**To:** Design team
**Subject:** Kick-off, cordless hand mixer

Discount chains want a rechargeable hand mixer with two beaters for cream, eggs and batter, for small kitchens without a free socket at the worktop. We plan 150,000 a year. Shelf price is under €30, so factory cost must stay under €11.

**Use**
- Top beater speed 700 to 1,300 rpm while whipping cream, with slower speeds for batter.
- At least 20 minutes of mixing per charge. A full charge takes at most 4 hours from any 5 V USB-C supply.
- The beaters reach the bottom of a jug 90 mm across inside and 100 mm deep.
- A beater pulls out by hand at 10 to 25 N, dry or greasy. The holding hand can also release both with one thumb, at 50 N or less.
- One beater jammed at 1.2 N m must not damage the drive, even when it is warm (60 °C inside).

**Handling**
- At most 700 g with beaters; body no longer than 200 mm, for the drawer.
- Grip at most 40 mm across, with 25 mm of finger room.
- It stands on its end between uses.

**Surroundings**
- Splashes, flour and wet hands; the beaters go in the dishwasher.
- It survives a 1 m fall from the worktop.
- It must not start in a drawer, nor restart by itself after any stop. IEC 60335-2-14 applies, and IEC 62133 for the cells.

**Our means**
We are a small-appliance maker with die casting, a press shop, injection moulding (no unscrewing tools), turning, gear cutting, wire forming, plating, painting, ultrasonic and resistance welding, and circuit assembly. Our usual suppliers cover motors, cells, switches, bearings, fasteners, glass, extrusions and rubber.

**Design reasoning**

## What the jug and the jam ask for

The jug sets the beaters. Two cages 45 mm across, side by side with 1 mm between them, measure 91 mm and don't enter a 90 mm jug. Smaller cages would, but they leave an unbeaten strip between them. I interleave the cages on 36 mm centres: 36 + 45 = 81 mm. The two beaters must then never lose step.

The jam sets the drive. At the cage's 22.6 mm radius, 1.2 N m is 53 N of side force on the shaft. At a gear of 15.15 mm pitch radius it is 79 N on the teeth.

## Layout within 200 mm

| Choice | Taken | Weighed against it | Why that loses |
|---|---|---|---|
| Beaters | interleaved, 81 mm wide | side by side | 91 mm, or smaller cages with a gap |
| Gearing | one worm between two wheels | spur gears | 21:1 on a 12-tooth pinion needs 252 teeth, 176 mm at module 0.7; so two stages, plus a bevel pair to turn the corner |
| Motor | brushed, size 540 | brushless | needs a three-phase driver, against the €11 |
| Cells | two, across the barrel | two in the grip | side by side 37.5 mm plus walls is 41.5 mm, over the 40 mm grip; end to end 130 mm, and a 200 mm body leaves 134 mm behind the neck for cells, contacts and protection |
| Capacity | two cells, 1,500 mAh | four cells | adds 92 g: 722 g, over the limit |

From the nose come gearbox, motor, main board and battery pack, all in an 85 mm barrel 181.5 mm long. The gearbox is 79 mm over its keys, inside an 81 mm bore. The grip above is 32 mm wide and 26 mm high.

## Keeping the cages apart

The worm has two starts and each wheel 42 teeth, so both spindles turn at 21:1 in opposite senses. Four-bladed cages interleave best at 45°, which is 5.25 teeth. Both wheels are the same part, so I set one on by five whole teeth: 42.9°. Each wheel has a 2 mm timing hole. Two setting pins through the gear lid hold the wheels while the worm is wound in.

With both beaters loaded alike, the wheels' side forces on the worm cancel. Its nose runs with 0.2 mm of room all round and is caught by its hole only in a jam. The thrust, up to 79 N, goes through a 4 mm ball into an adjustable M4 screw and not into the motor's bearings. The worm's 3.15 mm bore is pressed on the 3.175 mm motor shaft. This fit alone carries the torque, 1.2 / 21 = 0.06 N m before losses.

The 53 N acts about 135 mm below the lower bearing. With only the gearbox bearings, whose centres are 12 mm apart, that bearing would take about 650 N. A nylon guide round the spindles' lower ends, in the housing's collar, takes about 210 N instead and leaves the lower bearing about 250 N, tooth load included.

## Holding a beater, and letting go

Each shaft has two wings that carry the torque in slots of the hollow spindle, and a groove 0.5 mm deep. A wire hairpin on the spindle lies in that groove. The groove's flanks stand at 33° to the axis, so a firm pull opens the wire.

For the thumb, an ejector pushes two prongs down through the spindles. The wire is clear of the groove after 1.1 mm of shaft travel. One prong meets its shaft 1.2 mm later than the other, so the thumb opens one hairpin, then the other. The stroke is 7 mm.

## Starting only when asked

The speed button works a tactile switch that moves only 0.25 mm. A silicone stem between them gives way after the click, and ribs in the shells take the thumb at 1.4 mm.

A 1.5 s press unlocks the controller, and only a click within 5 s starts the motor. The controller limits the motor to 8 A and a run to 10 minutes. An 80 °C cut-out on the motor closes again by itself as it cools. The controller therefore locks when a driven motor draws under 0.3 A for 0.2 s. All this rests on the main board's circuit and firmware, which are still to be worked out.

## Materials and processes at 150,000 a year

| Pieces | Material | Process | What it asks of the shape |
|---|---|---|---|
| Shells, front cover, heel cap, buttons, strip | ABS | moulded | 2 mm housing walls, draft, thin ribs |
| Heel band, bezel | ABS | moulded, painted | room for paint |
| Window | polycarbonate | moulded | cored from behind |
| Gear frame and lid | PA6-GF30 | moulded | ribs and cored blocks; stays stiff beside a warm motor |
| Worm wheels | acetal | moulded blank, teeth hobbed | helical teeth would need an unscrewing cavity, which we lack |
| Ejector | acetal | moulded | slides dry; barbs that spring |
| Spindle guide | PA6 | moulded | running play |
| Worm | free-cutting steel | turned | run-out at both thread ends |
| Beater shafts | stainless 304, cold drawn | wings headed, groove and tenon turned | a tenon to locate the loops |
| Beater loops | stainless 304 | stamped and formed | tabs that lap the shaft for welding |
| Hairpins | stainless 301 | bent wire | open shape |
| Ejector springs | spring steel | coiled | fit round the prongs |
| Button stem, port cover | silicone | moulded | a barb that strips from the mould |
| Felt rings | felt | die-cut | plain ring |
| Boards | FR4 | etched, machine-placed; main board lacquered | edges that slide into slots |

Bought: motor, pack with protection, cut-out, switch, thrust ball, screw and nuts, foam pads, 17 screws, leads and the boards' other components.

## Order of assembly

1. Weld two loops to each shaft. Press the worm on the motor and bond on the cut-out.
2. Fill the gear frame with felts, thrust parts and wheels; grease it, screw on the lid and insert the setting pins.
3. Wind in the worm, screw on the motor and pull the pins. Set the thrust screw to 0.05 mm of play.
4. Add hairpins, guide, springs and ejector.
5. Load the near shell from its open side: bezel, window, main board, pack, drive, switch board, speed button, strip.
6. Close with the far shell and five screws.
7. Snap on the front cover and eject button. Fit heel band, heel cap and port cover, then push in the beaters.

## Check against the brief

| Target | Verdict |
|---|---|
| 700–1,300 rpm in cream | To be tested. A motor wound for 16,000 rpm at 7.2 V would give 16,000 / 21 = 762 rpm unloaded; I estimate 675–690 at working load. A lower ratio would lift it, but needs other gears and saves no current against a faster motor. The motor is therefore wound for 21,000 rpm, so that an empty pack's 6 V still gives 21,000 / 21 × 6 / 7.2 = 833 rpm. The load takes about (762 − 675) × (720 / 675)² = 99 rpm of that and leaves about 730; the controller holds 720. Motor current in cream is about half as high again as with the slower motor, and thick batter is to be tried under the 8 A limit. The slower speeds for batter have to be worked out with the firmware. |
| 20 min per charge | To be tested. Cream takes 23 W at 675 rpm, so about 23 W × (720 / 675)³ = 28 W at 720. 7.4 V × 1.5 Ah / 28 W = 24 min, in runs of 10, if the pack gives all of its rated charge |
| Charge in 4 h | Missed from a USB-C port that gives only 0.5 A: 11.1 Wh / 4 h / 5 V = 0.56 A before losses. A smaller pack doesn't cure that: 20 min at 28 W take 9.3 Wh, and such a port gives 10 Wh in 4 h, before losses of about a tenth or more. The brief therefore has to ask for a stronger port. From stronger ones to be tested, once the charging circuit is worked out |
| Jug 90 × 100 mm | Met: 81 mm wide, 117 mm below the housing |
| Pull 10–25 N, dry or greasy | To be tested, with little in hand at either end. A hairpin of 1.1 mm wire would hold with an estimated 8 N oiled, 12–19 N otherwise. Its wire is therefore drawn to 1.17 mm and presses (1.17 / 1.1)⁴ = 1.28 times as hard: 10 N oiled, 15–24 N otherwise. An error of 0.05 mm in the wire's 0.5 mm lift shifts that by a tenth, past both limits, so groove and hairpin need closer tolerances or another shape |
| Thumb 50 N | To be tested; estimated 25–45 N, of which one hairpin takes at most 24 N |
| 1.2 N m jam, warm | **Missed when warm.** I estimate 45 MPa in the teeth, against about 65 for cold acetal and 45 at 60 °C, so nothing is in hand. The wheels need hobbed bronze rims, about 30 g heavier in all; their cost and their hold in the acetal have to be worked out. So has the strength of the acetal spindles, which the rims don't help: each wing presses on its slot with 1.2 N m / 6 mm = 200 N, and the hairpin's slot cuts away a third of the spindle's width. The beater shaft bends at 53 N × 98 mm / 16.3 mm³ = 320 MPa, above the yield of soft 304, so its wire is drawn to a yield of about 450 MPa; much harder wire could split as its wings are headed. A sudden jam at full speed adds the rotor's energy and is to be tested. |
| 700 g | Not shown: 630 g, about 660 g with bronze rims; the main board's components aren't in the model and have to be weighed in |
| 200 mm body | Met: 181.5 mm |
| Grip 40 mm, fingers 25 mm | Met: 33 mm over the diagonal; 29 mm at the rear end |
| Stands on its end | To be tested; the flat heel is 79 mm across |
| Splashes, flour, wet hands | To be tested. The air slots are on the far side only, and a tall rib screens the board. |
| Dishwasher | To be tested; the beaters are all stainless |
| 1 m fall | To be tested. At an assumed 300 g the 0.23 kg drive pushes with 680 N (770 N with bronze rims), which keys and ribs take end on. |
| No unwanted start | To be tested with the firmware |
| IEC standards | To be tested |
| €11 | Not costed. Brushed motor, one worm for both beaters, identical wheels and a two-cell pack serve it. |

One hazard is heat on the main board. Stiff dough can hold the motor just under 8 A for a whole run. By estimate the board then has no margin left if the air inside reaches 45 °C, and the brief expects 60 °C. A temperature sensor soldered at its power transistors therefore stops the motor and locks it at 85 °C, before the ABS slots that hold the board soften; stiff dough then ends a run early.

## Weak teeth and an unfinished board

The model that follows still lacks the bronze rims, and its main board is a bare plate without circuit or sensor. Both hold up its release: the rims because the warm jam is missed without them, the board because a hot one can burn someone until its sensor and firmware work.

design.py (build123d, millimetres) builds the pieces and their assembly, and ends with product, the parts list, where each made piece names the folder of its shop programs. Its other words: bodies: what moves as one, the first standing still; joins: how the copies of a body hold; joints: a tree, each at 0 in the pose drawn; holds_by: the pair that keeps a setting, or hand, or load; flexible: thin and springy; stops: copies that meet at the end of a range; couples: gears, screws, belts and cables; followers: pushed along until they touch; springs: their two ends; cables: drawn only; order: each copy with the way it comes from, and how far; show: about six seconds of the product at work; stands: false if it is held, hung or bolted down; comes_out: pulls right out; pushed: stays until it is moved on; bends: pressed aside as the other moves; limbs: a latch, tab or flap that bends as part of its piece; yearly: how many are made in a year; spec: the ratings, loads, sizes and flows of such a product. Part 1 of 2:

FILE: design.py
import math
from functools import cache

from build123d import *


# Housing: x from the nose along the barrel, z from the barrel's axis
AXIS_Z = 164  # barrel's axis above the beater tips
R, WALL, DRAFT = 42.5, 2, 0.7
FACE_X, SEAM_X, BAND_X, SPIGOT_X, CAP_X, HEEL_X = -0.5, 7, 163, 174, 177, 181
SPIGOT_R = 40.5
TONGUE_W, TONGUE_Z, FLUTE_R, FLUTE_DEPTH = 33, -5, 2.5, 1.3
HANDLE_W, BROW_X, NECK_X, NECK_Z = 32, 1, 46, 52
GRIP_X, GRIP_END, GRIP_TOP, GRIP_LOW, GRIP_FALL = 66, 161, 99.5, 73.5, 0.013
BROW = [(BROW_X, NECK_Z), (4.5, 73), (14, 93), (34, GRIP_TOP), (GRIP_X, GRIP_TOP)]
THROAT = [(NECK_X, NECK_Z), (49.5, 68.5), (GRIP_X, GRIP_LOW)]
BROW_R, GRIP_R = 3, 11
SEAM = [(SEAM_X, NECK_Z), (10.5, 76), (19.5, 89), (32, 94)]
COLLAR_L, COLLAR_W, COLLAR_Z, COLLAR_BLEND = 58, 26, -47, 1.5
WINDOW_X, BEZEL_L, BEZEL_W, BEZEL_RIM, FLANGE_Y = 128, 30.5, 10.5, 1.8, 38.5
STRIP_X, STRIP_L, STRIP_W, STRIP_Z = 106, 103, 21, 36.8
EJECT_X, EJECT_D, EJECT_TOP = 18.5, 13, 106.5
SPEED_X, SPEED_D, SPEED_TOP = 54.5, 7.5, 101.5
FLANGE_Z, FLANGE_T, SPEED_STROKE = GRIP_TOP - WALL - 0.4, 1.2, 1.4  # of the speed button
SPEED_BORE, SPEED_ROOF, SOFT_STEM_D, SOFT_HEAD_T = SPEED_D - 2.4, SPEED_TOP - 1.6, 3.5, 1  # its hollow and its silicone stem
VENTS, VENT_PITCH, VENT_W = 6, 6, 2
HOOKS_Z, NECK_HOOK_Y, NECK_HOOK_Z, HOOK_W, CATCH_X, BARB = (-23, 23), 13.15, 47, 7, 18, 0.75
SHELL_SCREWS = [(150, 85.5), (90, 86), (35, 58), (62, -33.5), (138, -33.5)]  # x, z; from the far side
HEEL_SCREWS = [(y, z) for y in (-24.5, 24.5) for z in (-25.5, 25.5)]
PILOT_D, CLEAR_D, WELL_D, SCREW_SEAT = 2.3, 3.2, 6.2, 2.2  # for 2.9 mm tapping screws

# Drive: x from the beaters' axes
BEATER_X, BEATER_Y = 26, 18
MODULE, TEETH, STARTS, HELIX, BACKLASH, FACE = 0.7, 42, 2, 14, 0.12, 7
PITCH = math.pi * MODULE / math.cos(math.radians(HELIX))
WHEEL_R = TEETH * PITCH / (2 * math.pi)
WORM_D, WORM_ROOT, WORM_L, WORM_BORE, JOURNAL_D = 7.2, 4.04, 12, 3.15, 4
WORM_NOSE, WORM_HUB, WORM_END, WORM_HOLE, CENTRE_D = 11.5, 11, 22, 9.2, 3
GROOVE_TIP = 0.58  # width of the worm's groove at its root
PHASE = -5 * 360 / TEETH  # the far wheel is set five teeth on, so that the cages interleave
TIMING_R, TIMING_D = 10, 2  # holes in wheels and lid: two setting pins keep that phase while the worm goes in
SPINDLE_D, SPINDLE_TIP_D, SPINDLE_TOP, SPINDLE_END, HUB_Z, HUB_R = 12, 11.2, 10.5, -42, 2, 8
BORE_D, BORE_END_D, WAIST_Z, FLARE = 5.7, 6.2, -15, 1.8  # the bore is narrowest where its two core pins meet
BOX_FRONT, MOTOR_X, BOX_W, BOX_Z, POST_R = -20, 27, 75, 7, 4
LID_SCREWS = [(x, y * (BOX_W / 2 - POST_R)) for x in (BOX_FRONT + POST_R, MOTOR_X - POST_R) for y in (-1, 1)]
MOTOR_WALL, MOTOR_SCREWS = 3, (-12.5, 12.5)
BALL_D, END_PLAY, NOSE_HOLE, NOSE_GUIDE_X, THRUST_L = 4, 0.05, 4.4, -9, 8
BALL_X = CENTRE_D / 2 - WORM_NOSE - BALL_D / math.sqrt(2)  # in the 90 degree seat of the worm's nose
NUT_AF, NUT_T, NUT_X = 7, 2.2, BOX_FRONT + 0.3  # ISO 4035 M4
KEY_X, KEY_L, SEAT_RIBS, STOP_RIBS = -0.5, 3, (-2.7, 14.7), (-6, 0, 6)  # the seat's ribs by x, the stops by z
EAR_X, EAR_Y, EAR_Z, EAR_T = 18, 26.5, 16, 2.5
FELT_D, FELT_BORE, FELT_T, FELT_Z = 18, 11.4, 3, -11.5
RING_Z, RING_WIRE, RING_R, RING_BEND, RING_CORNER, RING_WRAP, RING_TAIL, RING_SEAT = -13, 1.17, 6.5, 2, 150, 58, 4.5, 2
STROKE, SEAT_Z, BAR_Z, GUIDE_Z, STEM_TOP, BARB_Z, SKIRT_Z = 7, 13, 29, 70, 94, 90, 83
STEM = [(BEATER_X, BOX_Z + WALL + STROKE), (BEATER_X, 40), (EJECT_X, 62), (EJECT_X, STEM_TOP)]
PRONG_D, SPRING_D, SPRING_WIRE = 3.4, 6.5, 0.6
PRONG_GAPS = (0.8, 2)  # near and far: the thumb frees one beater, then the other
BEARING_D, BEARING_Z = SPINDLE_D + 0.25, 11

# Beaters
SHAFT_D, SHAFT_TOP, SHAFT_END, TENON_D = 5.5, -8, -161.5, 2
GROOVE_D, GROOVE_R, GROOVE_FLANK = 4.5, 1, 33
WING_Z, WING_H, WING_SPAN, MOUTH_D = -34.5, 5.5, 8.2, 9.4
BLADE_W, BLADE_T = 4.5, 1
BLADE = [(10, 11, 84), (1, 100, 22), (1, 12, 74)]  # from the tip: straight, inner radius, angle
TAB_R, TAB_L = 1, 5  # each blade's end turns down along the shaft

# Electrics
MOTOR_D, MOTOR_L, MOTOR_SHAFT, MOTOR_WINDOW, CRADLE_X, TERMINAL_Z = 35.8, 50, 3.175, 12, 94, 11.8  # size 540
MOTOR_END = BEATER_X + MOTOR_X + MOTOR_L
VENT_ROWS = [(BEATER_X + MOTOR_X + MOTOR_WINDOW, 18), (CRADLE_X + 7.5, 10)]  # x and length of the air outlets and inlets
CUT_OUT_X, CUT_OUT_L, CUT_OUT_W, CUT_OUT_T = 88, 20, 7.5, 3.6  # on the motor's can, in its plus lead
USB_L, USB_W, USB_Y = 9.4, 3.7, R - WALL  # hole round the shell of the USB-C socket, 8.94 x 3.2, and its mouth
PORT_L, PORT_W, PORT_OFF, PORT_FLOOR, ANCHOR_OFF, ANCHOR_D = 20, 7.5, 3.5, 1.1, 10.5, 2  # the recess takes the grip of a USB-C plug, or the cover
BOARD_T, BOARD_Z, BOARD_RIBS, BOARD_SLOT_Y, BOARD_EDGES = 1.6, -3.2, (111.6, 144.6), 34, (-37.2, 39.2)
BOARD_X = sum(BOARD_RIBS) / 2
SWITCH_T, SWITCH_Z, SWITCH_RIBS, SWITCH_SLOT_Y = 1.6, 90, (SPEED_X - 6.5, SPEED_X + 6.5), 8
PLUNGER_Z, CLICK, SLOT_PLAY, BOARD_PAD, BOARD_PAD_Y = SWITCH_Z + 5, 0.25, 0.2, 5, 7
PACK_X, PACK_L, PACK_W, PACK_T = 158, 68, 37.5, 19  # two 18650 cells in a sleeve
FOAM_T, FOAM_SQUEEZE = 1.5, 0.5
MAIN_PADS = {"motor": [(-15, 2.4), (-15, -2.4)], "pack": [(12, 3.96), (12, 0), (12, -3.96)], "switch": [(-15, -16.4), (-15, -20)]}
SWITCH_PADS = [(-8, 1.8), (-8, -1.8)]

LOW, HIGH = (Align.CENTER, Align.CENTER, Align.MIN), (Align.CENTER, Align.CENTER, Align.MAX)
LEAN = math.tan(math.radians(1))


def side(y):
    """The plane at y, with x and z as its axes; its normal points to -y."""
    return Plane.XZ.offset(-y)


def turned(profile, axis=Axis.Z, angle=360):
    """A solid of revolution: (r, z) about z, or (x, r) about x."""
    with BuildPart() as solid:
        with BuildSketch(Plane.XZ if axis == Axis.Z else Plane.XY):
            Polygon(*profile, align=None)
        revolve(axis=axis, revolution_arc=angle)
    return solid.part


def handle_section(outer, inner, edge_r, inset, slant=(1, 1)):
    """Half a section of the handle, from its outer to its inner edge."""
    start, end, half = inset / slant[0], (inner - outer).length - inset / slant[1], HANDLE_W / 2 - inset
    with BuildSketch(Plane(outer, inner - outer, (inner - outer).cross(Vector(0, 1, 0)))) as section:
        Polygon((start, 0), (end, 0), (end - half * LEAN, half), (start + half * LEAN * (edge_r - BROW_R) / (GRIP_R - BROW_R), half - 1), align=None)
        fillet(section.vertices().sort_by(Axis.Y)[-1], GRIP_R - inset)
        fillet(section.vertices().filter_by_position(Axis.Y, 1, half).sort_by(Axis.X)[0], edge_r - inset)
    return section.sketch.face()


@cache
def handle(inset):
    """The +y half of neck and grip, inset from the outside."""
    brow, throat = (Edge.make_spline([(x, 0, z) for x, z in line], [(0, 0, 1), (1, 0, 0)]) for line in (BROW, THROAT))
    sections = []
    for t in (k / 14 for k in range(15)):
        blend = min(max((t - 0.45) / 0.45, 0), 1)
        across = (throat @ t - brow @ t).normalized()
        slant = [across.cross(line % t).length for line in (brow, throat)]
        sections.append(handle_section(brow @ t, throat @ t, BROW_R + (GRIP_R - BROW_R) * blend**2 * (3 - 2 * blend), inset, slant))
    with BuildPart() as grip:
        extrude(sections[-1], GRIP_END - GRIP_X + 1, (1, 0, -GRIP_FALL))
        split(bisect_by=Plane((GRIP_END - inset, 0, 0), z_dir=(1, 0.07, 0)), keep=Keep.BOTTOM)
        fillet([e for e in grip.faces().sort_by(Axis.X)[-1].edges() if e.center().Y > 0.1], 6 - inset)
    with BuildPart() as whole:
        loft(sections)
        add(grip.part)
        extrude(sections[0], NECK_Z - R / 2, (0, 0, -1))
    return whole.part


def collar_plan(inset):
    """The +y half of the collar round the beaters."""
    with BuildSketch() as plan:
        Trapezoid(COLLAR_W - 2 * inset, COLLAR_L / 2 - inset, 88, align=(Align.CENTER, Align.MIN))
        fillet(plan.vertices().group_by(Axis.Y)[-1], 11.5 - inset)
    return plan.sketch


@cache
def form(inset=0):
    """The +y half of the housing's outside, or of the room that lies inset from it; a room is open at the heel."""
    r, spigot, end, flute_x = R - inset, SPIGOT_R - inset, SPIGOT_X + 20 * inset, FACE_X + FLUTE_DEPTH - FLUTE_R
    with BuildPart() as collar:
        with BuildSketch(Plane((BEATER_X, 0, COLLAR_Z + inset))):
            add(collar_plan(inset))
        extrude(amount=25)
        split(bisect_by=Plane((0, 0, COLLAR_Z + inset + 0.1), z_dir=(0, -0.03, 1)))
        fillet([e for e in collar.faces().sort_by(Axis.Z)[0].edges() if e.center().Y > 1], 2.5 - inset)
    with BuildPart() as flute:  # runs round the tongue on the nose
        with BuildLine(Plane.YZ.offset(flute_x)):
            Line((TONGUE_W / 2, NECK_Z), (TONGUE_W / 2, TONGUE_Z))
            JernArc((TONGUE_W / 2, TONGUE_Z), (0, -1), TONGUE_W / 2, -100)
        with BuildSketch(Plane((flute_x, TONGUE_W / 2, NECK_Z))):
            Circle(FLUTE_R + inset)
        sweep()
    with BuildPart() as half:
        with BuildSketch() as profile:
            Polygon((FACE_X + inset, 0), (end, 0), (end, spigot), (BAND_X - inset, spigot), (BAND_X - inset, r), (SEAM_X, r), (FACE_X + inset, r - 0.15), align=None)
            fillet(profile.vertices().group_by(Axis.X)[0].sort_by(Axis.Y)[-1], 2.5 - inset)
        revolve(profile.sketch.rotate(Axis.X, -90), Axis.X, 180)
        add(collar.part)
        add(handle(inset))
        if not inset:  # the blends of the neck and the collar into the barrel
            fillet(half.edges().sort_by_distance((20, HANDLE_W / 2, R - 3))[0], 2)
            fillet([e for e in half.edges() if (p := e @ 0.5).Y > 1 and p.Z < 0 and abs(p.X - BEATER_X) < COLLAR_W / 2 and abs(math.hypot(p.Y, p.Z) - R) < 0.01], COLLAR_BLEND)
        add(flute.part, mode=Mode.SUBTRACT)
    return half.part


def ahead_of_seam(gap=0):
    """All that lies on the front cover's side of the seam."""
    with BuildPart() as ahead:
        with BuildSketch(Plane.XZ):
            with BuildLine():
                Spline(*SEAM, tangents=[(0, 1), (1, 0.25)])
                Polyline(SEAM[-1], (SEAM[-1][0], 150), (-50, 150), (-50, -100), (SEAM_X, -100), SEAM[0])
            make_face()
        extrude(amount=100, both=True)
    return Pos(-gap, 0, 0) * ahead.part


def post(x, z, wide, high, y0, y1=R, hole=False, oval=False):
    """A drafted rib or boss along y, of the given size at y0. It grows toward the wall; a hole narrows."""
    more = 0 if hole else 2 * (y1 - y0) * math.tan(math.radians(DRAFT))
    with BuildPart() as block:
        if oval and wide == high:
            Cone((wide + more) / 2, (wide + more) / 2 - (y1 - y0) * math.tan(math.radians(DRAFT)), y1 - y0, align=LOW)
        else:
            with BuildSketch():
                SlotOverall(high + more, wide + more, rotation=90) if oval else Rectangle(wide + more, high + more)
            extrude(amount=y1 - y0, taper=DRAFT)
    return Location((x, y0 if hole else y1, z), (-90 if hole else 90, 0, 0)) * block.part


def slot(x, z, gap, y0, y1, flare):
    """The cut in a rib that takes an edge as far as y1. Its mouth at y0 flares, so that the edge finds it as the shells close."""
    half = [(y0 - 0.1, gap / 2 + flare), (y0 + flare, gap / 2 + (y1 - y0 - flare) * LEAN / 2), (y1, gap / 2)]
    with BuildPart() as cut:
        with BuildSketch(Plane.YZ.offset(x)):
            Polygon(*[(y, z - h) for y, h in half], *[(y, z + h) for y, h in half[::-1]], align=None)
        extrude(amount=1, both=True)
    return cut.part


def barrel(r):
    return Solid.make_cylinder(r, 2 * HEEL_X, Plane.YZ.offset(-HEEL_X / 2))


def seam_face(inset):
    return form(inset).faces().filter_by(Plane.XZ).sort_by(SortBy.AREA)[-1]


@cache
def skin():
    return form().cut(form(WALL))


def pack_room(y):
    return post(PACK_X, 0, PACK_T + 0.7, PACK_W + 0.7, 24, y, hole=True, oval=True)


@cache
def fittings():
    """The ribs that both shells have."""
    with BuildPart() as ribs:
        for x in SEAT_RIBS:  # seat of the gear frame; the front rib stops its key
            add(post(BEATER_X + x, 0, 1.1, 48, 31.5).cut(slot(BEATER_X + x, 0, 2 * (BOX_Z + WALL) + 0.2, 31.5, BOX_W / 2 + 0.1, 1.5)))
        for z in STOP_RIBS:  # they take a fall end on: ahead of that rib, and behind the frame's rear wall
            add([post(BEATER_X + SEAT_RIBS[0] - 6, z, 12, 1.2, BOX_W / 2 + 0.2), post(BEATER_X + MOTOR_X + 10.2, z, 20, 1, 24)])
        add(post(CRADLE_X, 0, 1.1, 44, 8).cut(barrel(MOTOR_D / 2 + 0.15)))
        add(post(PACK_X, 0, PACK_T + 3.2, PACK_W + 3.2, 24, oval=True))
        add(pack_room(R), mode=Mode.SUBTRACT)
        add(post(PACK_X, 0, 1.2, PACK_W + 1, PACK_L / 2 + FOAM_T - FOAM_SQUEEZE))
        for x, high in zip(BOARD_RIBS, (36, 12)):  # the front one also screens the board from the air inlets
            add(post(x, BOARD_Z + BOARD_T / 2, 1, high, 24).cut(slot(x, BOARD_Z + BOARD_T / 2, BOARD_T + 0.2, 24, BOARD_SLOT_Y + 0.1, 2.5)))
        for x in SWITCH_RIBS:  # the switch board lies on the floors of their slots
            add(post(x, SWITCH_Z - SWITCH_T / 2, 1.1, 8, 3.5).cut(slot(x, SWITCH_Z - (SWITCH_T - SLOT_PLAY) / 2, SWITCH_T + SLOT_PLAY, 3.5, SWITCH_SLOT_Y + 0.2, 1.5)))
        stop = FLANGE_Z - FLANGE_T - SPEED_STROKE  # this rib stops the speed button, and its underside holds the board down by a pad
        pad_room = slot(SPEED_X, SWITCH_Z, 2 * (FOAM_T - FOAM_SQUEEZE), 3.6, HANDLE_W / 2, 1)
        add(post(SPEED_X, stop, 1.2, 8, 3.6).cut(post(SPEED_X, stop + 3, 4, 6, 3, 5.7, hole=True), pad_room))
        for along in (-0.3, 0, 0.3):  # props under the strip
            add(post(STRIP_X + along * STRIP_L, STRIP_Z - 2.6, 1.1, 5, 8))
        add(post(EJECT_X + 1, GUIDE_Z + 0.7, 14, 1.3, 0.1).cut(post(EJECT_X, GUIDE_Z, 8.5, 5, 0, 4.2, hole=True)))
        for y, z in HEEL_SCREWS[2:]:
            add(post(SPIGOT_X - 3, z, 10, 6, y - 3))
    return ribs.part


def openings():
    """What is cut through the seam of both shells."""
    with BuildPart() as cuts:
        with BuildSketch(Plane((STRIP_X, 0, STRIP_Z))):
            SlotOverall(STRIP_L + 0.3, STRIP_W + 0.3)
        extrude(amount=10)
        with Locations((SPEED_X, 0, GRIP_TOP)):
            Cylinder(SPEED_D / 2 + 0.25, 9)
    return cuts.part


def shell(far):
    """A shell on the +y side: the far one has the rebate and the screw wells, the near one the lip and the bosses."""
    with BuildPart() as inner:
        add(fittings())
        if far:
            add([post(x, z, WELL_D + 2.6, WELL_D + 2.6, 0, oval=True) for x, z in SHELL_SCREWS])
            add(post(BOARD_X + PORT_OFF, 0, PORT_L + 3, PORT_W + 3, USB_Y - PORT_FLOOR))
        else:
            for x, z, y in [(x, z, 0) for x, z in SHELL_SCREWS] + [(BEATER_X + EAR_X, z, EAR_Y) for z in (-EAR_Z, EAR_Z)]:
                add(post(x, z, 5.8, 5.8, y, oval=True))
                add(post(x, z, PILOT_D + 0.1, PILOT_D + 0.1, y, hole=True, oval=True), mode=Mode.SUBTRACT)
        add(form(WALL / 2), mode=Mode.INTERSECT)
    with BuildPart() as catches:  # for the front cover's hooks
        with Locations(*[(CATCH_X + 2.2, R, z) for z in HOOKS_Z]):
            Box(4.4, R, HOOK_W + 1.5)
        add(barrel(R - WALL + BARB + 0.15), mode=Mode.INTERSECT)
        with Locations((CATCH_X + 2.2, NECK_HOOK_Y, NECK_HOOK_Z)):
            Box(4.4, 2 * BARB + 0.3, HOOK_W + 1.5)
    with BuildPart() as half:
        add(skin())
        add(pack_room(PACK_L / 2 + FOAM_T), mode=Mode.SUBTRACT)  # clears the pack's corners where the spigot steps in
        if far:
            extrude(Pos(0, -1, 0) * seam_face(WALL / 2 - 0.05), 2.7, (0, 1, 0), mode=Mode.SUBTRACT)
        else:
            extrude(Pos(0, 0.3, 0) * seam_face(WALL / 2 + 0.05).cut(seam_face(WALL - 0.03)), 1.8, (0, -1, 0))
        add(inner.part)
        split(bisect_by=Plane.YZ.offset(SPIGOT_X), keep=Keep.BOTTOM)
        add([ahead_of_seam(), openings(), catches.part], mode=Mode.SUBTRACT)
        with Locations((BEATER_X, BEATER_Y, COLLAR_Z)):
            Cylinder(MOUTH_D / 2, 9, mode=Mode.SUBTRACT)
        with Locations(*[(SPIGOT_X, y, z) for y, z in HEEL_SCREWS[2:]]):
            Cylinder(PILOT_D / 2, 17, rotation=(0, 90, 0), mode=Mode.SUBTRACT)
        if far:
            for x, z in SHELL_SCREWS:
                add([post(x, z, WELL_D, WELL_D, SCREW_SEAT, oval=True), post(x, z, CLEAR_D, CLEAR_D, -1, 3, oval=True)], mode=Mode.SUBTRACT)
            with BuildSketch(side(USB_Y)):  # recess of the charging port
                with Locations((BOARD_X + PORT_OFF, 0)):
                    RectangleRounded(PORT_L, PORT_W, 2)
            extrude(amount=-3, mode=Mode.SUBTRACT)
        with BuildSketch(side(R + 1)):
            if far:  # holes for the socket and its cover's anchor, and air slots on either side of the motor's cradle
                with Locations((BOARD_X, 0)):
                    RectangleRounded(USB_L, USB_W, 0.6)
                with Locations((BOARD_X + ANCHOR_OFF, 0)):
                    Circle(ANCHOR_D / 2)
                for x, long in VENT_ROWS:
                    with Locations((x, 0)), GridLocations(0, VENT_PITCH, 1, VENTS):
                        SlotOverall(long, VENT_W)
            else:
                with Locations((WINDOW_X, 0)):
                    SlotOverall(BEZEL_L + 0.3, BEZEL_W + 0.3)
        extrude(amount=7, mode=Mode.SUBTRACT)
    return half.part


def make_near_shell():
    return shell(far=False).mirror(Plane.XZ)


def make_far_shell():
    return shell(far=True)


def hook(front_x, wall_y):
    """Section of a snap hook that grows from the front wall and lies against the side wall."""
    root, back, catch = front_x + 1.2, SEAM_X - 0.1, CATCH_X + 0.1
    return [(x, wall_y + y) for x, y in ((root, -1.9), (catch + 3.5, -1.55), (catch + 3.5, -0.6), (catch + 0.6, BARB), (catch, BARB), (catch, -0.15), (back, -0.15), (back, 0.5), (root, 0.5))]

def make_front_cover():
    with BuildPart() as hooks:
        add(turned(hook(FACE_X, R - WALL), Axis.X))
        with BuildSketch(Plane.XY.offset(NECK_HOOK_Z)):
            Polygon(*hook(BROW_X, NECK_HOOK_Y), align=None)
        extrude(amount=HOOK_W / 2 + 0.5, both=True)
        with BuildSketch(Plane.XZ):
            with Locations(*[(12, z) for z in (*HOOKS_Z, NECK_HOOK_Z)]):
                Trapezoid(HOOK_W + 0.6, 24, 89.2, rotation=-90)
        extrude(amount=-R, mode=Mode.INTERSECT)
    with BuildPart() as cover:
        add(skin())
        add(ahead_of_seam(0.1), mode=Mode.INTERSECT)
        add(hooks.part)
        mirror(about=Plane.XZ)
        with Locations((EJECT_X, 0, GRIP_TOP)):
            Cylinder(EJECT_D / 2 + 0.25, 30, mode=Mode.SUBTRACT)
    return cover.part


def make_heel_band():
    return turned([(BAND_X, SPIGOT_R + 0.3), (CAP_X, SPIGOT_R + 0.15), (CAP_X, R - 0.15), (BAND_X, R)], Axis.X)

def make_heel_cap():
    with BuildPart() as cap:
        with BuildSketch() as profile:
            lip, floor = SPIGOT_X + 0.4, HEEL_X - WALL
            Polygon((floor, 0), (HEEL_X, 0), (HEEL_X, R - 0.3), (CAP_X, R - 0.2), (CAP_X, SPIGOT_R), (lip, SPIGOT_R - 0.05), (lip, SPIGOT_R - 1.3), (floor, SPIGOT_R - 1.4), align=None)
            fillet(profile.vertices().group_by(Axis.X)[-1].sort_by(Axis.Y)[-1], 2.5)
        revolve(axis=Axis.X)
        with Locations(*[Location((SPIGOT_X, y, z), (0, 90, 0)) for y, z in HEEL_SCREWS]):
            Cone(4.4, 4.5, floor + 0.5 - SPIGOT_X, align=LOW)
            Cylinder(CLEAR_D / 2, 10, mode=Mode.SUBTRACT)
            with Locations((0, 0, SCREW_SEAT)):
                Cone(WELL_D / 2, WELL_D / 2 + 0.1, 6, align=LOW, mode=Mode.SUBTRACT)
    return cap.part


def make_port_cover():
    """A bung for the charging port's recess, with a grip and a barbed anchor."""
    r = ANCHOR_D / 2
    with BuildPart() as cover:
        with BuildSketch():
            with Locations((PORT_OFF, 0)):
                RectangleRounded(PORT_L + 0.3, PORT_W + 0.3, 2.15)
        extrude(amount=WALL)
        with Locations((PORT_OFF - PORT_L / 2 + 1.5, 0, WALL)):
            Box(1.5, PORT_W - 3, 1.5, align=LOW)
        with Locations((ANCHOR_OFF, 0)):
            add(turned([(0, 0), (r, 0), (r, -PORT_FLOOR), (r + 0.5, -PORT_FLOOR), (r + 0.5, -PORT_FLOOR - 0.5), (r - 0.3, -PORT_FLOOR - 2.5), (0, -PORT_FLOOR - 2.5)]))
    return cover.part


def make_bezel():
    """z points out of the barrel, from its axis."""
    with BuildPart() as bezel:
        with BuildSketch(Plane.XY.offset(FLANGE_Y)):  # flange behind the wall
            Rectangle(BEZEL_L - BEZEL_W, BEZEL_W + 3.5)
        extrude(amount=3)
        add(barrel(R - WALL - 0.05), mode=Mode.INTERSECT)
        with BuildSketch(Plane.XY.offset(FLANGE_Y)):
            SlotOverall(BEZEL_L, BEZEL_W)
        extrude(amount=R + 0.5 - FLANGE_Y, taper=DRAFT)
        fillet(bezel.faces().sort_by(Axis.Z)[-1].edges(), 0.5)
        with BuildSketch(Plane.XY.offset(FLANGE_Y)):
            SlotOverall(BEZEL_L - 2 * BEZEL_RIM, BEZEL_W - 2 * BEZEL_RIM)
        extrude(amount=5, taper=DRAFT, mode=Mode.SUBTRACT)
    return bezel.part


def make_window():
    long, wide = BEZEL_L - 2 * BEZEL_RIM - 0.2, BEZEL_W - 2 * BEZEL_RIM - 0.2
    with BuildPart() as window:
        with BuildSketch(Plane.XY.offset(FLANGE_Y)):  # flange, against the main board's edge
            SlotOverall(BEZEL_L, BEZEL_W)
        extrude(amount=-1.2)
        with BuildSketch(Plane.XY.offset(FLANGE_Y)):
            SlotOverall(long, wide)
        extrude(amount=R + 0.3 - FLANGE_Y, taper=DRAFT)
        with BuildSketch(Plane.XY.offset(FLANGE_Y - 1.2)):
            SlotOverall(long - 2.6, wide - 2.6)
        extrude(amount=R - FLANGE_Y, taper=DRAFT, mode=Mode.SUBTRACT)
    return window.part


def make_strip():
    with BuildPart() as hollow:
        with BuildSketch(Plane((STRIP_X, 0, STRIP_Z))):
            SlotOverall(STRIP_L - 3.4, STRIP_W - 3.4)
        extrude(amount=6, taper=1)
        add(barrel(R - 1.6), mode=Mode.INTERSECT)
    with BuildPart() as strip:
        with BuildSketch(Plane((STRIP_X, 0, STRIP_Z))):  # flange under the shells' walls
            Rectangle(STRIP_L - STRIP_W, STRIP_W + 4)
        extrude(amount=5)
        add(barrel(R - WALL - 0.1), mode=Mode.INTERSECT)
        with BuildSketch(Plane((STRIP_X, 0, STRIP_Z))):
            SlotOverall(STRIP_L, STRIP_W)
        extrude(amount=7, taper=DRAFT)
        add(barrel(R + 0.3), mode=Mode.INTERSECT)
        add(hollow.part, mode=Mode.SUBTRACT)
    return strip.part


def make_eject_button():
    r = EJECT_D / 2
    with BuildPart() as button:
        add(turned([(4.4, SKIRT_Z), (r + 0.1, SKIRT_Z), (r - 0.15, EJECT_TOP), (0, EJECT_TOP), (0, EJECT_TOP - WALL), (3.4, EJECT_TOP - WALL), (3.5, STEM_TOP), (4.28, STEM_TOP)]))
        fillet(button.faces().sort_by(Axis.Z)[-1].edges(), 1)
        with Locations((0, 0, BARB_Z - 0.25)):  # windows for the stem's barbs
            Box(3, 2 * EJECT_D, 3, align=LOW, mode=Mode.SUBTRACT)
    return button.part


def make_speed_button():
    """With a flange under the wall and a hollow for its stem."""
    r, bore, under = SPEED_D / 2, SPEED_BORE / 2, FLANGE_Z - FLANGE_T
    with BuildPart() as button:
        add(turned([(0, SPEED_ROOF), (bore, SPEED_ROOF), (bore + 0.1, under), (r + 1.4, under), (r + 1.4, FLANGE_Z), (r, FLANGE_Z), (r - 0.1, SPEED_TOP), (0, SPEED_TOP)]))
        fillet(button.faces().sort_by(Axis.Z)[-1].edges(), 0.6)
    return button.part


def make_button_stem():
    """Silicone of 70 Shore A, tight in the speed button's hollow. It clicks the switch, then gives until the button meets its stop.."""
    r, head, neck = SOFT_STEM_D / 2, SPEED_BORE / 2 + 0.1, SPEED_ROOF - SOFT_HEAD_T
    return turned([(0, PLUNGER_Z), (r - 0.1, PLUNGER_Z), (r, neck), (head, neck), (head - 0.05, SPEED_ROOF), (0, SPEED_ROOF)])


def make_ejector():
    """Stem, crossbar and prongs."""
    with BuildPart() as ejector:
        for deep, wide in ((2.4, 8), (8, 2.4)):
            with BuildSketch(Plane.XZ):
                Polygon(*[(x + deep / 2, z) for x, z in STEM], *[(x - deep / 2, z) for x, z in STEM[::-1]], align=None)
            extrude(amount=wide / 2, both=True)
        with Locations((BEATER_X, 0, BAR_Z)):
            Box(6, 2 * BEATER_Y + SPRING_D + 0.5, 2.6, align=LOW)
            for y, gap in zip((-BEATER_Y, BEATER_Y), PRONG_GAPS):
                with Locations((0, y)):
                    Cylinder(PRONG_D / 2, BAR_Z - SHAFT_TOP - gap, align=HIGH)
        with BuildSketch(Plane.YZ.offset(BEATER_X)):  # gusset
            Polygon((-BEATER_Y - 3, BAR_Z + 2), (BEATER_Y + 3, BAR_Z + 2), (4, STEM[1][1]), (-4, STEM[1][1]), align=None)
        extrude(amount=1.2, both=True)
        with BuildSketch(Plane.YZ.offset(EJECT_X)):  # shoulder and barbs
            with Locations((0, GUIDE_Z - 2)):
                Rectangle(16, 4)
            Polygon((-5, BARB_Z), (5, BARB_Z), (5, BARB_Z + 0.4), (4, BARB_Z + 2.5), (-4, BARB_Z + 2.5), (-5, BARB_Z + 0.4), align=None)
        extrude(amount=1.2, both=True)
        with Locations((EJECT_X, 0, STEM_TOP)), GridLocations(0, 3.6, 1, 2):  # slits let the barbs spring
            Box(3, 1.2, 14, align=HIGH, mode=Mode.SUBTRACT)
    return ejector.part


def make_ejector_spring():
    return turned([(SPRING_D / 2 - SPRING_WIRE, 0), (SPRING_D / 2, 0), (SPRING_D / 2, BAR_Z - SEAT_Z), (SPRING_D / 2 - SPRING_WIRE, BAR_Z - SEAT_Z)])


def ear():
    """The fork by which the lid, and mirrored the frame, is screwed to the near shell."""
    with BuildPart() as fork:
        with BuildSketch(Plane((EAR_X, EAR_T / 2 - EAR_Y, BOX_Z + WALL))):
            Rectangle(8.5, EAR_T + 0.12)
        extrude(amount=EAR_Z + 3.5 - BOX_Z - WALL, taper=0.5)
        with BuildSketch(side(0)):
            with Locations((EAR_X, EAR_Z + 4)):
                SlotCenterToCenter(8, CLEAR_D, rotation=90)
        extrude(amount=R, mode=Mode.SUBTRACT)
    return fork.part


def make_gear_frame():
    """The tray for the grease, with the lower bearings, the thrust screw's nut pocket and the motor's seat."""
    middle, long, seat = (BOX_FRONT + MOTOR_X) / 2, MOTOR_X - BOX_FRONT, MOTOR_X - MOTOR_WALL
    with BuildPart() as disc:
        with BuildSketch(Plane.XZ):
            Polygon((seat - 0.35, 0), (seat - 0.1, -20), (MOTOR_X, -20), (MOTOR_X, 20), (seat - 0.1, 20), align=None)
        extrude(amount=20, both=True)
        add(barrel(MOTOR_D / 2 + 0.5), mode=Mode.INTERSECT)
    with BuildPart() as frame:
        with BuildSketch(Plane((middle, 0, BOX_Z))):
            RectangleRounded(long, BOX_W, POST_R)
        extrude(amount=-2 * BOX_Z - WALL, taper=DRAFT)
        with BuildSketch(Plane((KEY_X, 0, BOX_Z))):  # keys, against the shells' front ribs
            Rectangle(KEY_L, BOX_W + 4)
        extrude(amount=-2 * BOX_Z - WALL, taper=DRAFT)
        with BuildSketch(Plane.XY.offset(BOX_Z)):
            with Locations((middle - 0.7, 0)):
                Rectangle(long - 2 * WALL - 1.4, BOX_W - 2 * WALL)
            with Locations(*LID_SCREWS):
                Circle(POST_R - 0.5, mode=Mode.SUBTRACT)
            block = [(BOX_FRONT, -5.5), (NOSE_GUIDE_X - 3, -5.5), (NOSE_GUIDE_X, -3.7)]  # round the thrust bearing
            Polygon(*block, *[(x, -y) for x, y in block[::-1]], align=None, mode=Mode.SUBTRACT)
        extrude(amount=-2 * BOX_Z, taper=DRAFT, mode=Mode.SUBTRACT)
        add([disc.part, ear().mirror(Plane.XY)])
        with Locations(*[(0, y, FELT_Z) for y in (-BEATER_Y, BEATER_Y)]):  # each bearing stands up under its wheel, clear of the grease, over a cup for the felt
            Cone(FELT_D / 2 + 1.3, FELT_D / 2 + 1.4, -BOX_Z - FELT_Z, align=LOW)
            Cone(HUB_R + 0.2, HUB_R, -HUB_Z - 0.2 - FELT_Z, align=LOW)
            Cylinder(BEARING_D / 2, -FELT_Z, align=LOW, mode=Mode.SUBTRACT)
            Cylinder(FELT_D / 2 - 0.2, FELT_T, align=LOW, mode=Mode.SUBTRACT)
        with Locations(*[(x, y, BOX_Z) for x, y in LID_SCREWS]):
            Cylinder(2.8, 0.8, align=LOW)  # locates the lid
            with Locations((0, 0, 0.8)):
                Cone(PILOT_D / 2 - 0.1, PILOT_D / 2 + 0.05, 2 * BOX_Z, align=HIGH, mode=Mode.SUBTRACT)
        with BuildSketch(Plane((NUT_X + WALL + NUT_T / 2 + 0.1, 0, -4.2))):  # the nut drops in here
            Rectangle(NUT_T + 0.1, NUT_AF + 0.1)
        extrude(amount=BOX_Z + 4.2, taper=-DRAFT, mode=Mode.SUBTRACT)
        with BuildSketch(Plane((NOSE_GUIDE_X - 3.2, 0, BOX_Z))):  # cored out beside it
            Rectangle(2.6, 5.5)
        extrude(amount=-3, mode=Mode.SUBTRACT)
        with Locations((NOSE_GUIDE_X - 5.5, 0, -BOX_Z - WALL)):  # cored out under it
            Box(7, 5.5, 3, align=LOW, mode=Mode.SUBTRACT)
        with Locations(Plane.YZ):
            with Locations((0, 0, seat - 2)):  # the motor's 13 mm boss
                Cylinder(6.55, 6, align=LOW, mode=Mode.SUBTRACT)
            with Locations((0, 0, NUT_X)):  # the worm's nose runs clear in this hole, which only catches it in a jam
                Cylinder(NOSE_HOLE / 2, -NUT_X, align=LOW, mode=Mode.SUBTRACT)
                Cylinder(4.5, 1, align=HIGH, mode=Mode.SUBTRACT)
            with Locations(*[(0, z, seat) for z in MOTOR_SCREWS]):
                Cylinder(1.7, 8, mode=Mode.SUBTRACT)
                Cylinder(3.1, 1, align=HIGH, mode=Mode.SUBTRACT)
    return frame.part


def make_gear_lid():
    """With the upper bearings, the prongs' guides and the holes for the setting pins."""
    with BuildPart() as lid:
        with BuildSketch(Plane.XY.offset(BOX_Z)):
            with Locations(((BOX_FRONT + MOTOR_X) / 2, 0)):
                RectangleRounded(MOTOR_X - BOX_FRONT, BOX_W, POST_R)
            with Locations((MOTOR_X, 0)):
                Rectangle(2 * MOTOR_WALL + 0.8, MOTOR_D - 1, mode=Mode.SUBTRACT)
        extrude(amount=WALL)
        add(ear())
        with Locations(*[(0, y, HUB_Z + 0.2) for y in (-BEATER_Y, BEATER_Y)]):
            Cone(HUB_R, HUB_R + 0.1, BOX_Z - HUB_Z, align=LOW)
            with Locations((0, 0, BOX_Z - HUB_Z)):
                Cone(HUB_R + 0.1, HUB_R, SEAT_Z - BOX_Z - 0.2, align=LOW)
            Cone(BEARING_D / 2, BEARING_D / 2 - 0.09, BEARING_Z - HUB_Z - 0.2, align=LOW, mode=Mode.SUBTRACT)
            Cylinder(PRONG_D / 2 + 0.2, SEAT_Z, align=LOW, mode=Mode.SUBTRACT)
        with Locations((0, -BEATER_Y, BOX_Z), Location((0, BEATER_Y, BOX_Z), (0, 0, PHASE))), Locations((TIMING_R, 0)):
            Cylinder(TIMING_D / 2, WALL, align=LOW, mode=Mode.SUBTRACT)
        with Locations(*[(x, y, BOX_Z) for x, y in LID_SCREWS]):
            Cylinder(2.9, 0.8, align=LOW, mode=Mode.SUBTRACT)
            Cylinder(CLEAR_D / 2, WALL, align=LOW, mode=Mode.SUBTRACT)
    return lid.part


def wheel_blank(rim_r=WHEEL_R + MODULE):
    """Rim, web and hollow spindle, with a timing hole and slots for the beater's wings and for the ring."""
    r, bore, wing, mouth = SPINDLE_D / 2, BORE_END_D / 2, WING_SPAN / 2 + 0.1, SPINDLE_END + FLARE
    web = [(r, HUB_Z), (HUB_R, HUB_Z), (HUB_R + 0.05, 1.1), (12, 1.1), (12.1, FACE / 2), (rim_r, FACE / 2)]
    with BuildPart() as slots:  # they end in a cone, which leads the shaft's point into the bore
        with BuildSketch(Plane.XY.offset(mouth)):
            Circle(wing + 0.06)
            Rectangle(2 * WING_SPAN, SHAFT_D + 0.4, mode=Mode.INTERSECT)
        extrude(amount=WING_Z + WALL - mouth, taper=0.5)
        add(turned([(0, mouth), (wing + WING_Z - mouth, mouth), (0, WING_Z + wing)]), mode=Mode.INTERSECT)
        extrude(slots.faces().sort_by(Axis.Z)[0], FLARE, taper=-25)
    with BuildPart() as blank:
        add(turned([(bore, SPINDLE_END), (SPINDLE_TIP_D / 2, SPINDLE_END), *[(x, -z) for x, z in web], *web[::-1], (r - 0.08, SPINDLE_TOP), (bore, SPINDLE_TOP), (BORE_D / 2, WAIST_Z)]))
        add(slots.part, mode=Mode.SUBTRACT)
        with Locations((0, RING_SEAT + r, RING_Z)):
            Box(2 * SPINDLE_D, SPINDLE_D, RING_WIRE + 0.3, mode=Mode.SUBTRACT)
        with Locations((TIMING_R, 0)):
            Cylinder(TIMING_D / 2, FACE, mode=Mode.SUBTRACT)
    return blank.part


def make_worm_wheel():
    involute = lambda a: math.tan(a) - a
    pressure = math.atan(math.tan(math.radians(20)) / math.cos(math.radians(HELIX)))
    base, radii = WHEEL_R * math.cos(pressure), [WHEEL_R + k * MODULE for k in (-1.25, -0.1, 1)]
    halves = [math.degrees((PITCH / 2 - BACKLASH) / (2 * WHEEL_R) + involute(pressure) - involute(math.acos(base / r))) for r in radii]
    twist = math.degrees(FACE * math.tan(math.radians(HELIX)) / WHEEL_R)
    with BuildSketch() as section:
        with BuildLine():
            for k in range(TEETH):
                at = lambda i, way, k=k: Vector(radii[i], 0).rotate(Axis.Z, k * 360 / TEETH + way * halves[i] - twist / 2)
                ThreePointArc(at(0, -1), at(1, -1), at(2, -1))
                Line(at(2, -1), at(2, 1))
                ThreePointArc(at(2, 1), at(1, 1), at(0, 1))
                Line(at(0, 1), at(0, -1, k + 1))
        make_face()
        Circle(13, mode=Mode.SUBTRACT)
    with BuildPart() as wheel:
        add(wheel_blank(13.5))
        with Locations((0, 0, -FACE / 2)):
            add(Solid.extrude_linear_with_rotation(section.face(), (0, 0, 0), (0, 0, FACE), twist))
    return wheel.part


def make_worm():
    """Two starts, right hand."""
    depth, start = (WORM_D - WORM_ROOT) / 2 + 0.1, -5 * PITCH
    mouth = GROOVE_TIP / 2 + depth * math.tan(math.radians(20))
    with BuildPart() as groove:
        with BuildSketch(Plane.XZ):
            with Locations((WORM_ROOT / 2, 0)):
                Polygon((0, -GROOVE_TIP / 2), (depth, -mouth), (depth, mouth), (0, GROOVE_TIP / 2), align=None)
        sweep(path=Edge.make_helix(STARTS * PITCH, STARTS * PITCH, WORM_ROOT / 2), is_frenet=True)
    r, j, bore = WORM_D / 2, JOURNAL_D / 2, WORM_BORE / 2
    with BuildPart() as worm:
        add(turned([(0, CENTRE_D / 2 - WORM_NOSE), (CENTRE_D / 2, -WORM_NOSE), (j - 0.2, -WORM_NOSE), (j, 0.2 - WORM_NOSE), (j, -WORM_L / 2), (r, -WORM_L / 2), (r, WORM_L / 2), (j, WORM_L / 2), (j, WORM_HUB), (0, WORM_HUB)]))
        for k in range(1, 9):
            add(groove.part.moved(Pos(0, 0, start + k * PITCH)), mode=Mode.SUBTRACT)
        add(turned([(0, WORM_HUB), (r, WORM_HUB), (r, WORM_END), (bore + 0.3, WORM_END), (bore, WORM_END - 0.3), (bore, WORM_END - WORM_HOLE), (0, WORM_END - WORM_HOLE - 0.55)]))
    return worm.part


RING_FLAT, RING_TURN = (GROOVE_D + RING_WIRE) / 2, math.radians(RING_CORNER)
RING_ARM = (RING_R - RING_BEND - (RING_FLAT - RING_BEND) * math.cos(RING_TURN)) / math.sin(RING_TURN)
RING_LEG = (RING_FLAT - RING_BEND) * math.sin(RING_TURN) - RING_ARM * math.cos(RING_TURN)


def make_retaining_ring():
    """An open hairpin of wire: its arm lies in the beater's groove, its leg hooks round the spindle.."""
    with BuildPart() as ring:
        with BuildLine() as path:
            arm = Line((RING_TAIL, RING_FLAT), (-RING_ARM, RING_FLAT))
            corner = JernArc(arm @ 1, arm % 1, RING_BEND, RING_CORNER)
            leg = Line(corner @ 1, corner @ 1 + corner % 1 * RING_LEG)
            JernArc(leg @ 1, leg % 1, RING_R, RING_WRAP)
        with BuildSketch(Plane(arm @ 0, z_dir=arm % 0)):
            Circle(RING_WIRE / 2)
        sweep(path=path.line)
    return ring.part


def make_spindle_guide():
    """It lies in the collar and takes the beaters' side load off the spindles."""
    r, floor = SPINDLE_TIP_D / 2 + 0.15, SPINDLE_END - 0.3
    with BuildPart() as guide:
        with BuildSketch(Plane.XY.offset(floor)):
            add(collar_plan(WALL + 0.15))
            mirror(about=Plane.XZ)
        extrude(amount=-1.6)
        with Locations(*[(0, y, floor) for y in (-BEATER_Y, BEATER_Y)]):
            Cone(r + 1.7, r + 1.6, 5, align=LOW)
            Cone(r, r + 0.06, 5, align=LOW, mode=Mode.SUBTRACT)
            Cylinder(MOUTH_D / 2, 4, mode=Mode.SUBTRACT)
    return guide.part


def make_felt_ring():
    """It wipes the spindle under its bearing and keeps the grease in."""
    return turned([(FELT_BORE / 2, 0), (FELT_D / 2, 0), (FELT_D / 2, FELT_T), (FELT_BORE / 2, FELT_T)])


def make_beater_shaft():
    r, tip, wing = SHAFT_D / 2, SHAFT_END - 2.5 * BLADE_T, WING_SPAN / 2
    flank = math.radians(GROOVE_FLANK)
    apex = GROOVE_D / 2 + GROOVE_R - GROOVE_R / math.cos(flank)
    with BuildPart() as shaft:
        add(turned([(0, WING_Z - WING_H), (wing, WING_Z - WING_H), (wing, WING_Z), (0, WING_Z + wing)]))  # two wings: a coned collar trimmed to the shaft's width
        Box(WING_SPAN, SHAFT_D + 0.1, -SHAFT_END, mode=Mode.INTERSECT)
        add(turned([(0, tip), (TENON_D / 2, tip), (TENON_D / 2, SHAFT_END), (r, SHAFT_END), (r, SHAFT_TOP - 1.6), (r - 0.9, SHAFT_TOP), (0, SHAFT_TOP)]))
        with BuildSketch(Plane.XZ) as groove:  # its flat flanks let the ring go without wedging it
            Polygon((apex, RING_Z), (apex + 1, RING_Z - 1 / math.tan(flank)), (apex + 1, RING_Z + 1 / math.tan(flank)), align=None)
            fillet(groove.vertices().sort_by(Axis.X)[0], GROOVE_R)
        revolve(axis=Axis.Z, mode=Mode.SUBTRACT)
    return shaft.part


def make_beater_loop():
    """Two blades in one strip, with a hole for the shaft's tenon and a tab at each end that laps the shaft."""
    with BuildPart() as loop:
        with BuildSketch(Plane.XZ):
            with BuildLine():
                ends = []
                for out in (0, BLADE_T):
                    at, way = Vector(0, -out), Vector(1, 0)
                    for straight, radius, angle in BLADE:
                        bend = JernArc(Line(at, at + way * straight) @ 1, way, radius + out, angle)
                        at, way = bend @ 1, bend % 1
                    bend = JernArc(Line(at, (SHAFT_D / 2 + BLADE_T + TAB_R, at.Y)) @ 1, way, TAB_R + out, 90)
                    ends.append(Line(bend @ 1, bend @ 1 - Vector(0, TAB_L)) @ 1)
                Line(*ends)
                Line((0, 0), (0, -BLADE_T))
            make_face()
            mirror(about=Plane.YZ)
        extrude(amount=BLADE_W / 2, both=True)
        Cylinder(TENON_D / 2 + 0.05, 3 * BLADE_T, mode=Mode.SUBTRACT)
    return loop.part


def board_outline(ribs, slot_y, edges, over):
    """A board that lies in the slots of two ribs of each shell, with a tongue between them."""
    x, tongue = (ribs[1] - ribs[0]) / 2 + over, (ribs[1] - ribs[0]) / 2 - 0.8
    right = [(tongue, edges[0]), (tongue, -slot_y), (x, -slot_y), (x, slot_y), (tongue, slot_y), (tongue, edges[1])]
    return right + [(-x, y) for x, y in right[::-1]]

MAIN_OUTLINE = board_outline(BOARD_RIBS, BOARD_SLOT_Y, BOARD_EDGES, 1.8)
SWITCH_OUTLINE = board_outline(SWITCH_RIBS, SWITCH_SLOT_Y, (-10, 10), 4.5)


def board(outline, thick):
    with BuildPart() as plate:
        with BuildSketch():
            Polygon(*outline, align=None)
        extrude(amount=thick)
    return plate.part


def make_main_board():
    return board(MAIN_OUTLINE, BOARD_T)


def make_switch_board():
    return board(SWITCH_OUTLINE, SWITCH_T)

def make_motor():
    with BuildPart() as motor:
        Cylinder(MOTOR_D / 2, MOTOR_L, align=HIGH)
        fillet(motor.edges().filter_by(GeomType.CIRCLE), 0.9)
        Cylinder(6.5, 4.5, align=LOW)
        Cylinder(MOTOR_SHAFT / 2 + 0.02, 11, mode=Mode.SUBTRACT)
        with Locations((0, 0, -MOTOR_L)):
            Cylinder(6.5, 3, align=HIGH)
            with GridLocations(2 * TERMINAL_Z, 0, 2, 1):
                Box(0.4, 3.6, 6, align=HIGH)
        with Locations(*[(x, 0) for x in MOTOR_SCREWS]):
            Cylinder(1.5, 8, mode=Mode.SUBTRACT)
        with Locations((0, 0, -MOTOR_WINDOW)), GridLocations(0, MOTOR_D, 1, 2):  # cooling windows
            Box(12.5, 4, 12, mode=Mode.SUBTRACT)
    return motor.part


def make_motor_shaft():
    return turned([(0, -5.4), (MOTOR_SHAFT / 2, -5.4), (MOTOR_SHAFT / 2, 12.8), (MOTOR_SHAFT / 2 - 0.2, 13), (0, 13)])


def make_cut_out():
    with BuildPart() as cut_out:
        Box(CUT_OUT_L, CUT_OUT_W, CUT_OUT_T, align=LOW)
    return cut_out.part


def make_thrust_screw():
    with BuildPart() as screw:
        add(turned([(0, -THRUST_L), (1.55, -THRUST_L), (2, 0.45 - THRUST_L), (2, 0), (0, 0)]))
        with BuildSketch():
            RegularPolygon(1, 6, major_radius=False)
        extrude(amount=-2, mode=Mode.SUBTRACT)
    return screw.part


def make_thrust_nut():
    with BuildPart() as nut:
        with BuildSketch():
            RegularPolygon(NUT_AF / 2, 6, major_radius=False)
            Circle(2, mode=Mode.SUBTRACT)
        extrude(amount=NUT_T)
    return nut.part


def make_thrust_ball():
    with BuildPart() as ball:
        Sphere(BALL_D / 2)
    return ball.part


def make_battery_pack():
    with BuildPart() as pack:
        with BuildSketch(Plane.XZ):
            SlotOverall(PACK_W, PACK_T, rotation=90)
        extrude(amount=PACK_L / 2, both=True)
    return pack.part


def make_foam_pad():
    with BuildPart() as foam:
        Box(12, FOAM_T, 30)
    return foam.part


def make_board_pad():
    with BuildPart() as foam:
        Box(BOARD_PAD, BOARD_PAD, FOAM_T, align=LOW)
    return foam.part


def make_switch():
    with BuildPart() as switch:
        Box(6, 6, 3.5, align=LOW)
        with GridLocations(7.5, 4.5, 2, 2):
            Box(1.6, 0.7, 0.3, align=LOW)
        with Locations((0, 0, 3.5)):
            Cylinder(1.85, 2.6, mode=Mode.SUBTRACT)
    return switch.part


def make_switch_plunger():
    return turned([(0, 2.7), (1.75, 2.7), (1.75, 5), (0, 5)])


def make_tapping_screw():
    return turned([(0, -9.5), (0.3, -9.5), (1.45, -7.2), (1.45, 0), (2.75, 0), (2.75, 1.4), (1.8, 2.4), (0, 2.4)])


def make_motor_screw():
    return turned([(0, -6), (1.15, -6), (1.5, -5.65), (1.5, 0), (2.8, 0), (2.8, 1.1), (1.6, 2.4), (0, 2.4)])


def at(x=0, y=0, z=0):
    """A point of the housing, in the product."""
    return [x, y, AXIS_Z + z]


if __name__ == "__main__":
    home, drive = Location(at()), Location(at(BEATER_X))
    spindles = [Location(at(BEATER_X, -BEATER_Y)), Location(at(BEATER_X, BEATER_Y), (0, 0, PHASE))]
    motor_face = Location(at(BEATER_X + MOTOR_X), (0, -90, 0))
    lens = Location(at(WINDOW_X), (90, 0, 0))
    switch = Location(at(SPEED_X, 0, SWITCH_Z))
    wheel, ring, shaft, loop = make_worm_wheel(), make_retaining_ring(), make_beater_shaft(), make_beater_loop()
    spring, screw, motor_screw = make_ejector_spring(), make_tapping_screw(), make_motor_screw()
    assembly = Compound(children=[
        home * make_near_shell(),  # Near shell-1
        home * make_far_shell(),  # Far shell-1
        home * make_front_cover(),  # Front cover-1
        home * make_heel_band(),  # Heel band-1
        home * make_heel_cap(),  # Heel cap-1
        home * make_strip(),  # Strip-1
        lens * make_bezel(),  # Bezel-1
        lens * make_window(),  # Window-1
        Location(at(BOARD_X, USB_Y), (-90, 0, 0)) * make_port_cover(),  # Port cover-1
        Location(at(EJECT_X)) * make_eject_button(),  # Eject button-1
        Location(at(SPEED_X)) * make_speed_button(),  # Speed button-1
        Location(at(SPEED_X)) * make_button_stem(),  # Button stem-1
        home * make_ejector(),  # Ejector-1
        *[place * Pos(0, 0, SEAT_Z) * spring for place in spindles],  # Ejector spring
        drive * make_gear_frame(),  # Gear frame-1
        drive * make_gear_lid(),  # Gear lid-1
        drive * Rot(0, 90, 0) * make_worm(),  # Worm-1
        *[place * wheel for place in spindles],  # Worm wheel
        *[place * Pos(0, 0, RING_Z) * ring for place in spindles],  # Retaining ring
        drive * make_spindle_guide(),  # Spindle guide-1
        *[place * Pos(0, 0, FELT_Z) * make_felt_ring() for place in spindles],  # Felt ring
        *[place * shaft for place in spindles],  # Beater shaft
        *[place * Location((0, 0, SHAFT_END - k * BLADE_T), (0, 0, 90 * k)) * loop for place in spindles for k in (0, 1)],  # Beater loop
        Location(at(BOARD_X, 0, BOARD_Z)) * make_main_board(),  # Main board-1
        switch * Pos(0, 0, -SWITCH_T) * make_switch_board(),  # Switch board-1
        switch * make_switch(),  # Switch-1
        switch * make_switch_plunger(),  # Switch plunger-1
        *[switch * Pos(0, way * BOARD_PAD_Y, 0) * make_board_pad() for way in (-1, 1)],  # Board pad
        motor_face * make_motor(),  # Motor-1
        motor_face * make_motor_shaft(),  # Motor shaft-1
        Location(at(CUT_OUT_X, 0, MOTOR_D / 2)) * make_cut_out(),  # Cut-out-1
        drive * Pos(BALL_X, 0, 0) * make_thrust_ball(),  # Thrust ball-1
        drive * Location((BALL_X - BALL_D / 2 - END_PLAY - THRUST_L, 0, 0), (0, -90, 0)) * make_thrust_screw(),  # Thrust screw-1
        *[drive * Location((x, 0, 0), (0, 90, 0)) * make_thrust_nut() for x in (NUT_X + WALL, NUT_X - NUT_T)],  # Thrust nut
        Location(at(PACK_X)) * make_battery_pack(),  # Battery pack-1
        *[Location(at(PACK_X, way * (PACK_L + FOAM_T) / 2)) * make_foam_pad() for way in (-1, 1)],  # Foam pad
        *[drive * Location((MOTOR_X - MOTOR_WALL, 0, z), (0, -90, 0)) * motor_screw for z in MOTOR_SCREWS],  # Motor screw
        *[drive * Pos(x, y, BOX_Z + WALL) * screw for x, y in LID_SCREWS],  # Lid screw
        *[drive * Location((EAR_X, EAR_T - EAR_Y, z), (-90, 0, 0)) * screw for z in (-EAR_Z, EAR_Z)],  # Drive screw
        *[Location(at(x, SCREW_SEAT, z), (-90, 0, 0)) * screw for x, z in SHELL_SCREWS],  # Shell screw
        *[Location(at(SPIGOT_X + SCREW_SEAT, y, z), (0, 90, 0)) * screw for y, z in HEEL_SCREWS],  # Heel screw
    ])

X, Y, Z, BACK_X, BACK_Y, BACK_Z = [1, 0, 0], [0, 1, 0], [0, 0, 1], [-1, 0, 0], [0, -1, 0], [0, 0, -1]
MOTOR = "small brushed DC motor 540, 7.2 V, 21000 rpm"
SWITCH = "tactile switch 6 x 6 x 5, surface mount, 5 N"
WHITE, BRONZE = "#f0efe9 plastic", "#5c4a16 paint"
SIDES = [("near", 1, -BEATER_Y), ("far", 2, BEATER_Y)]
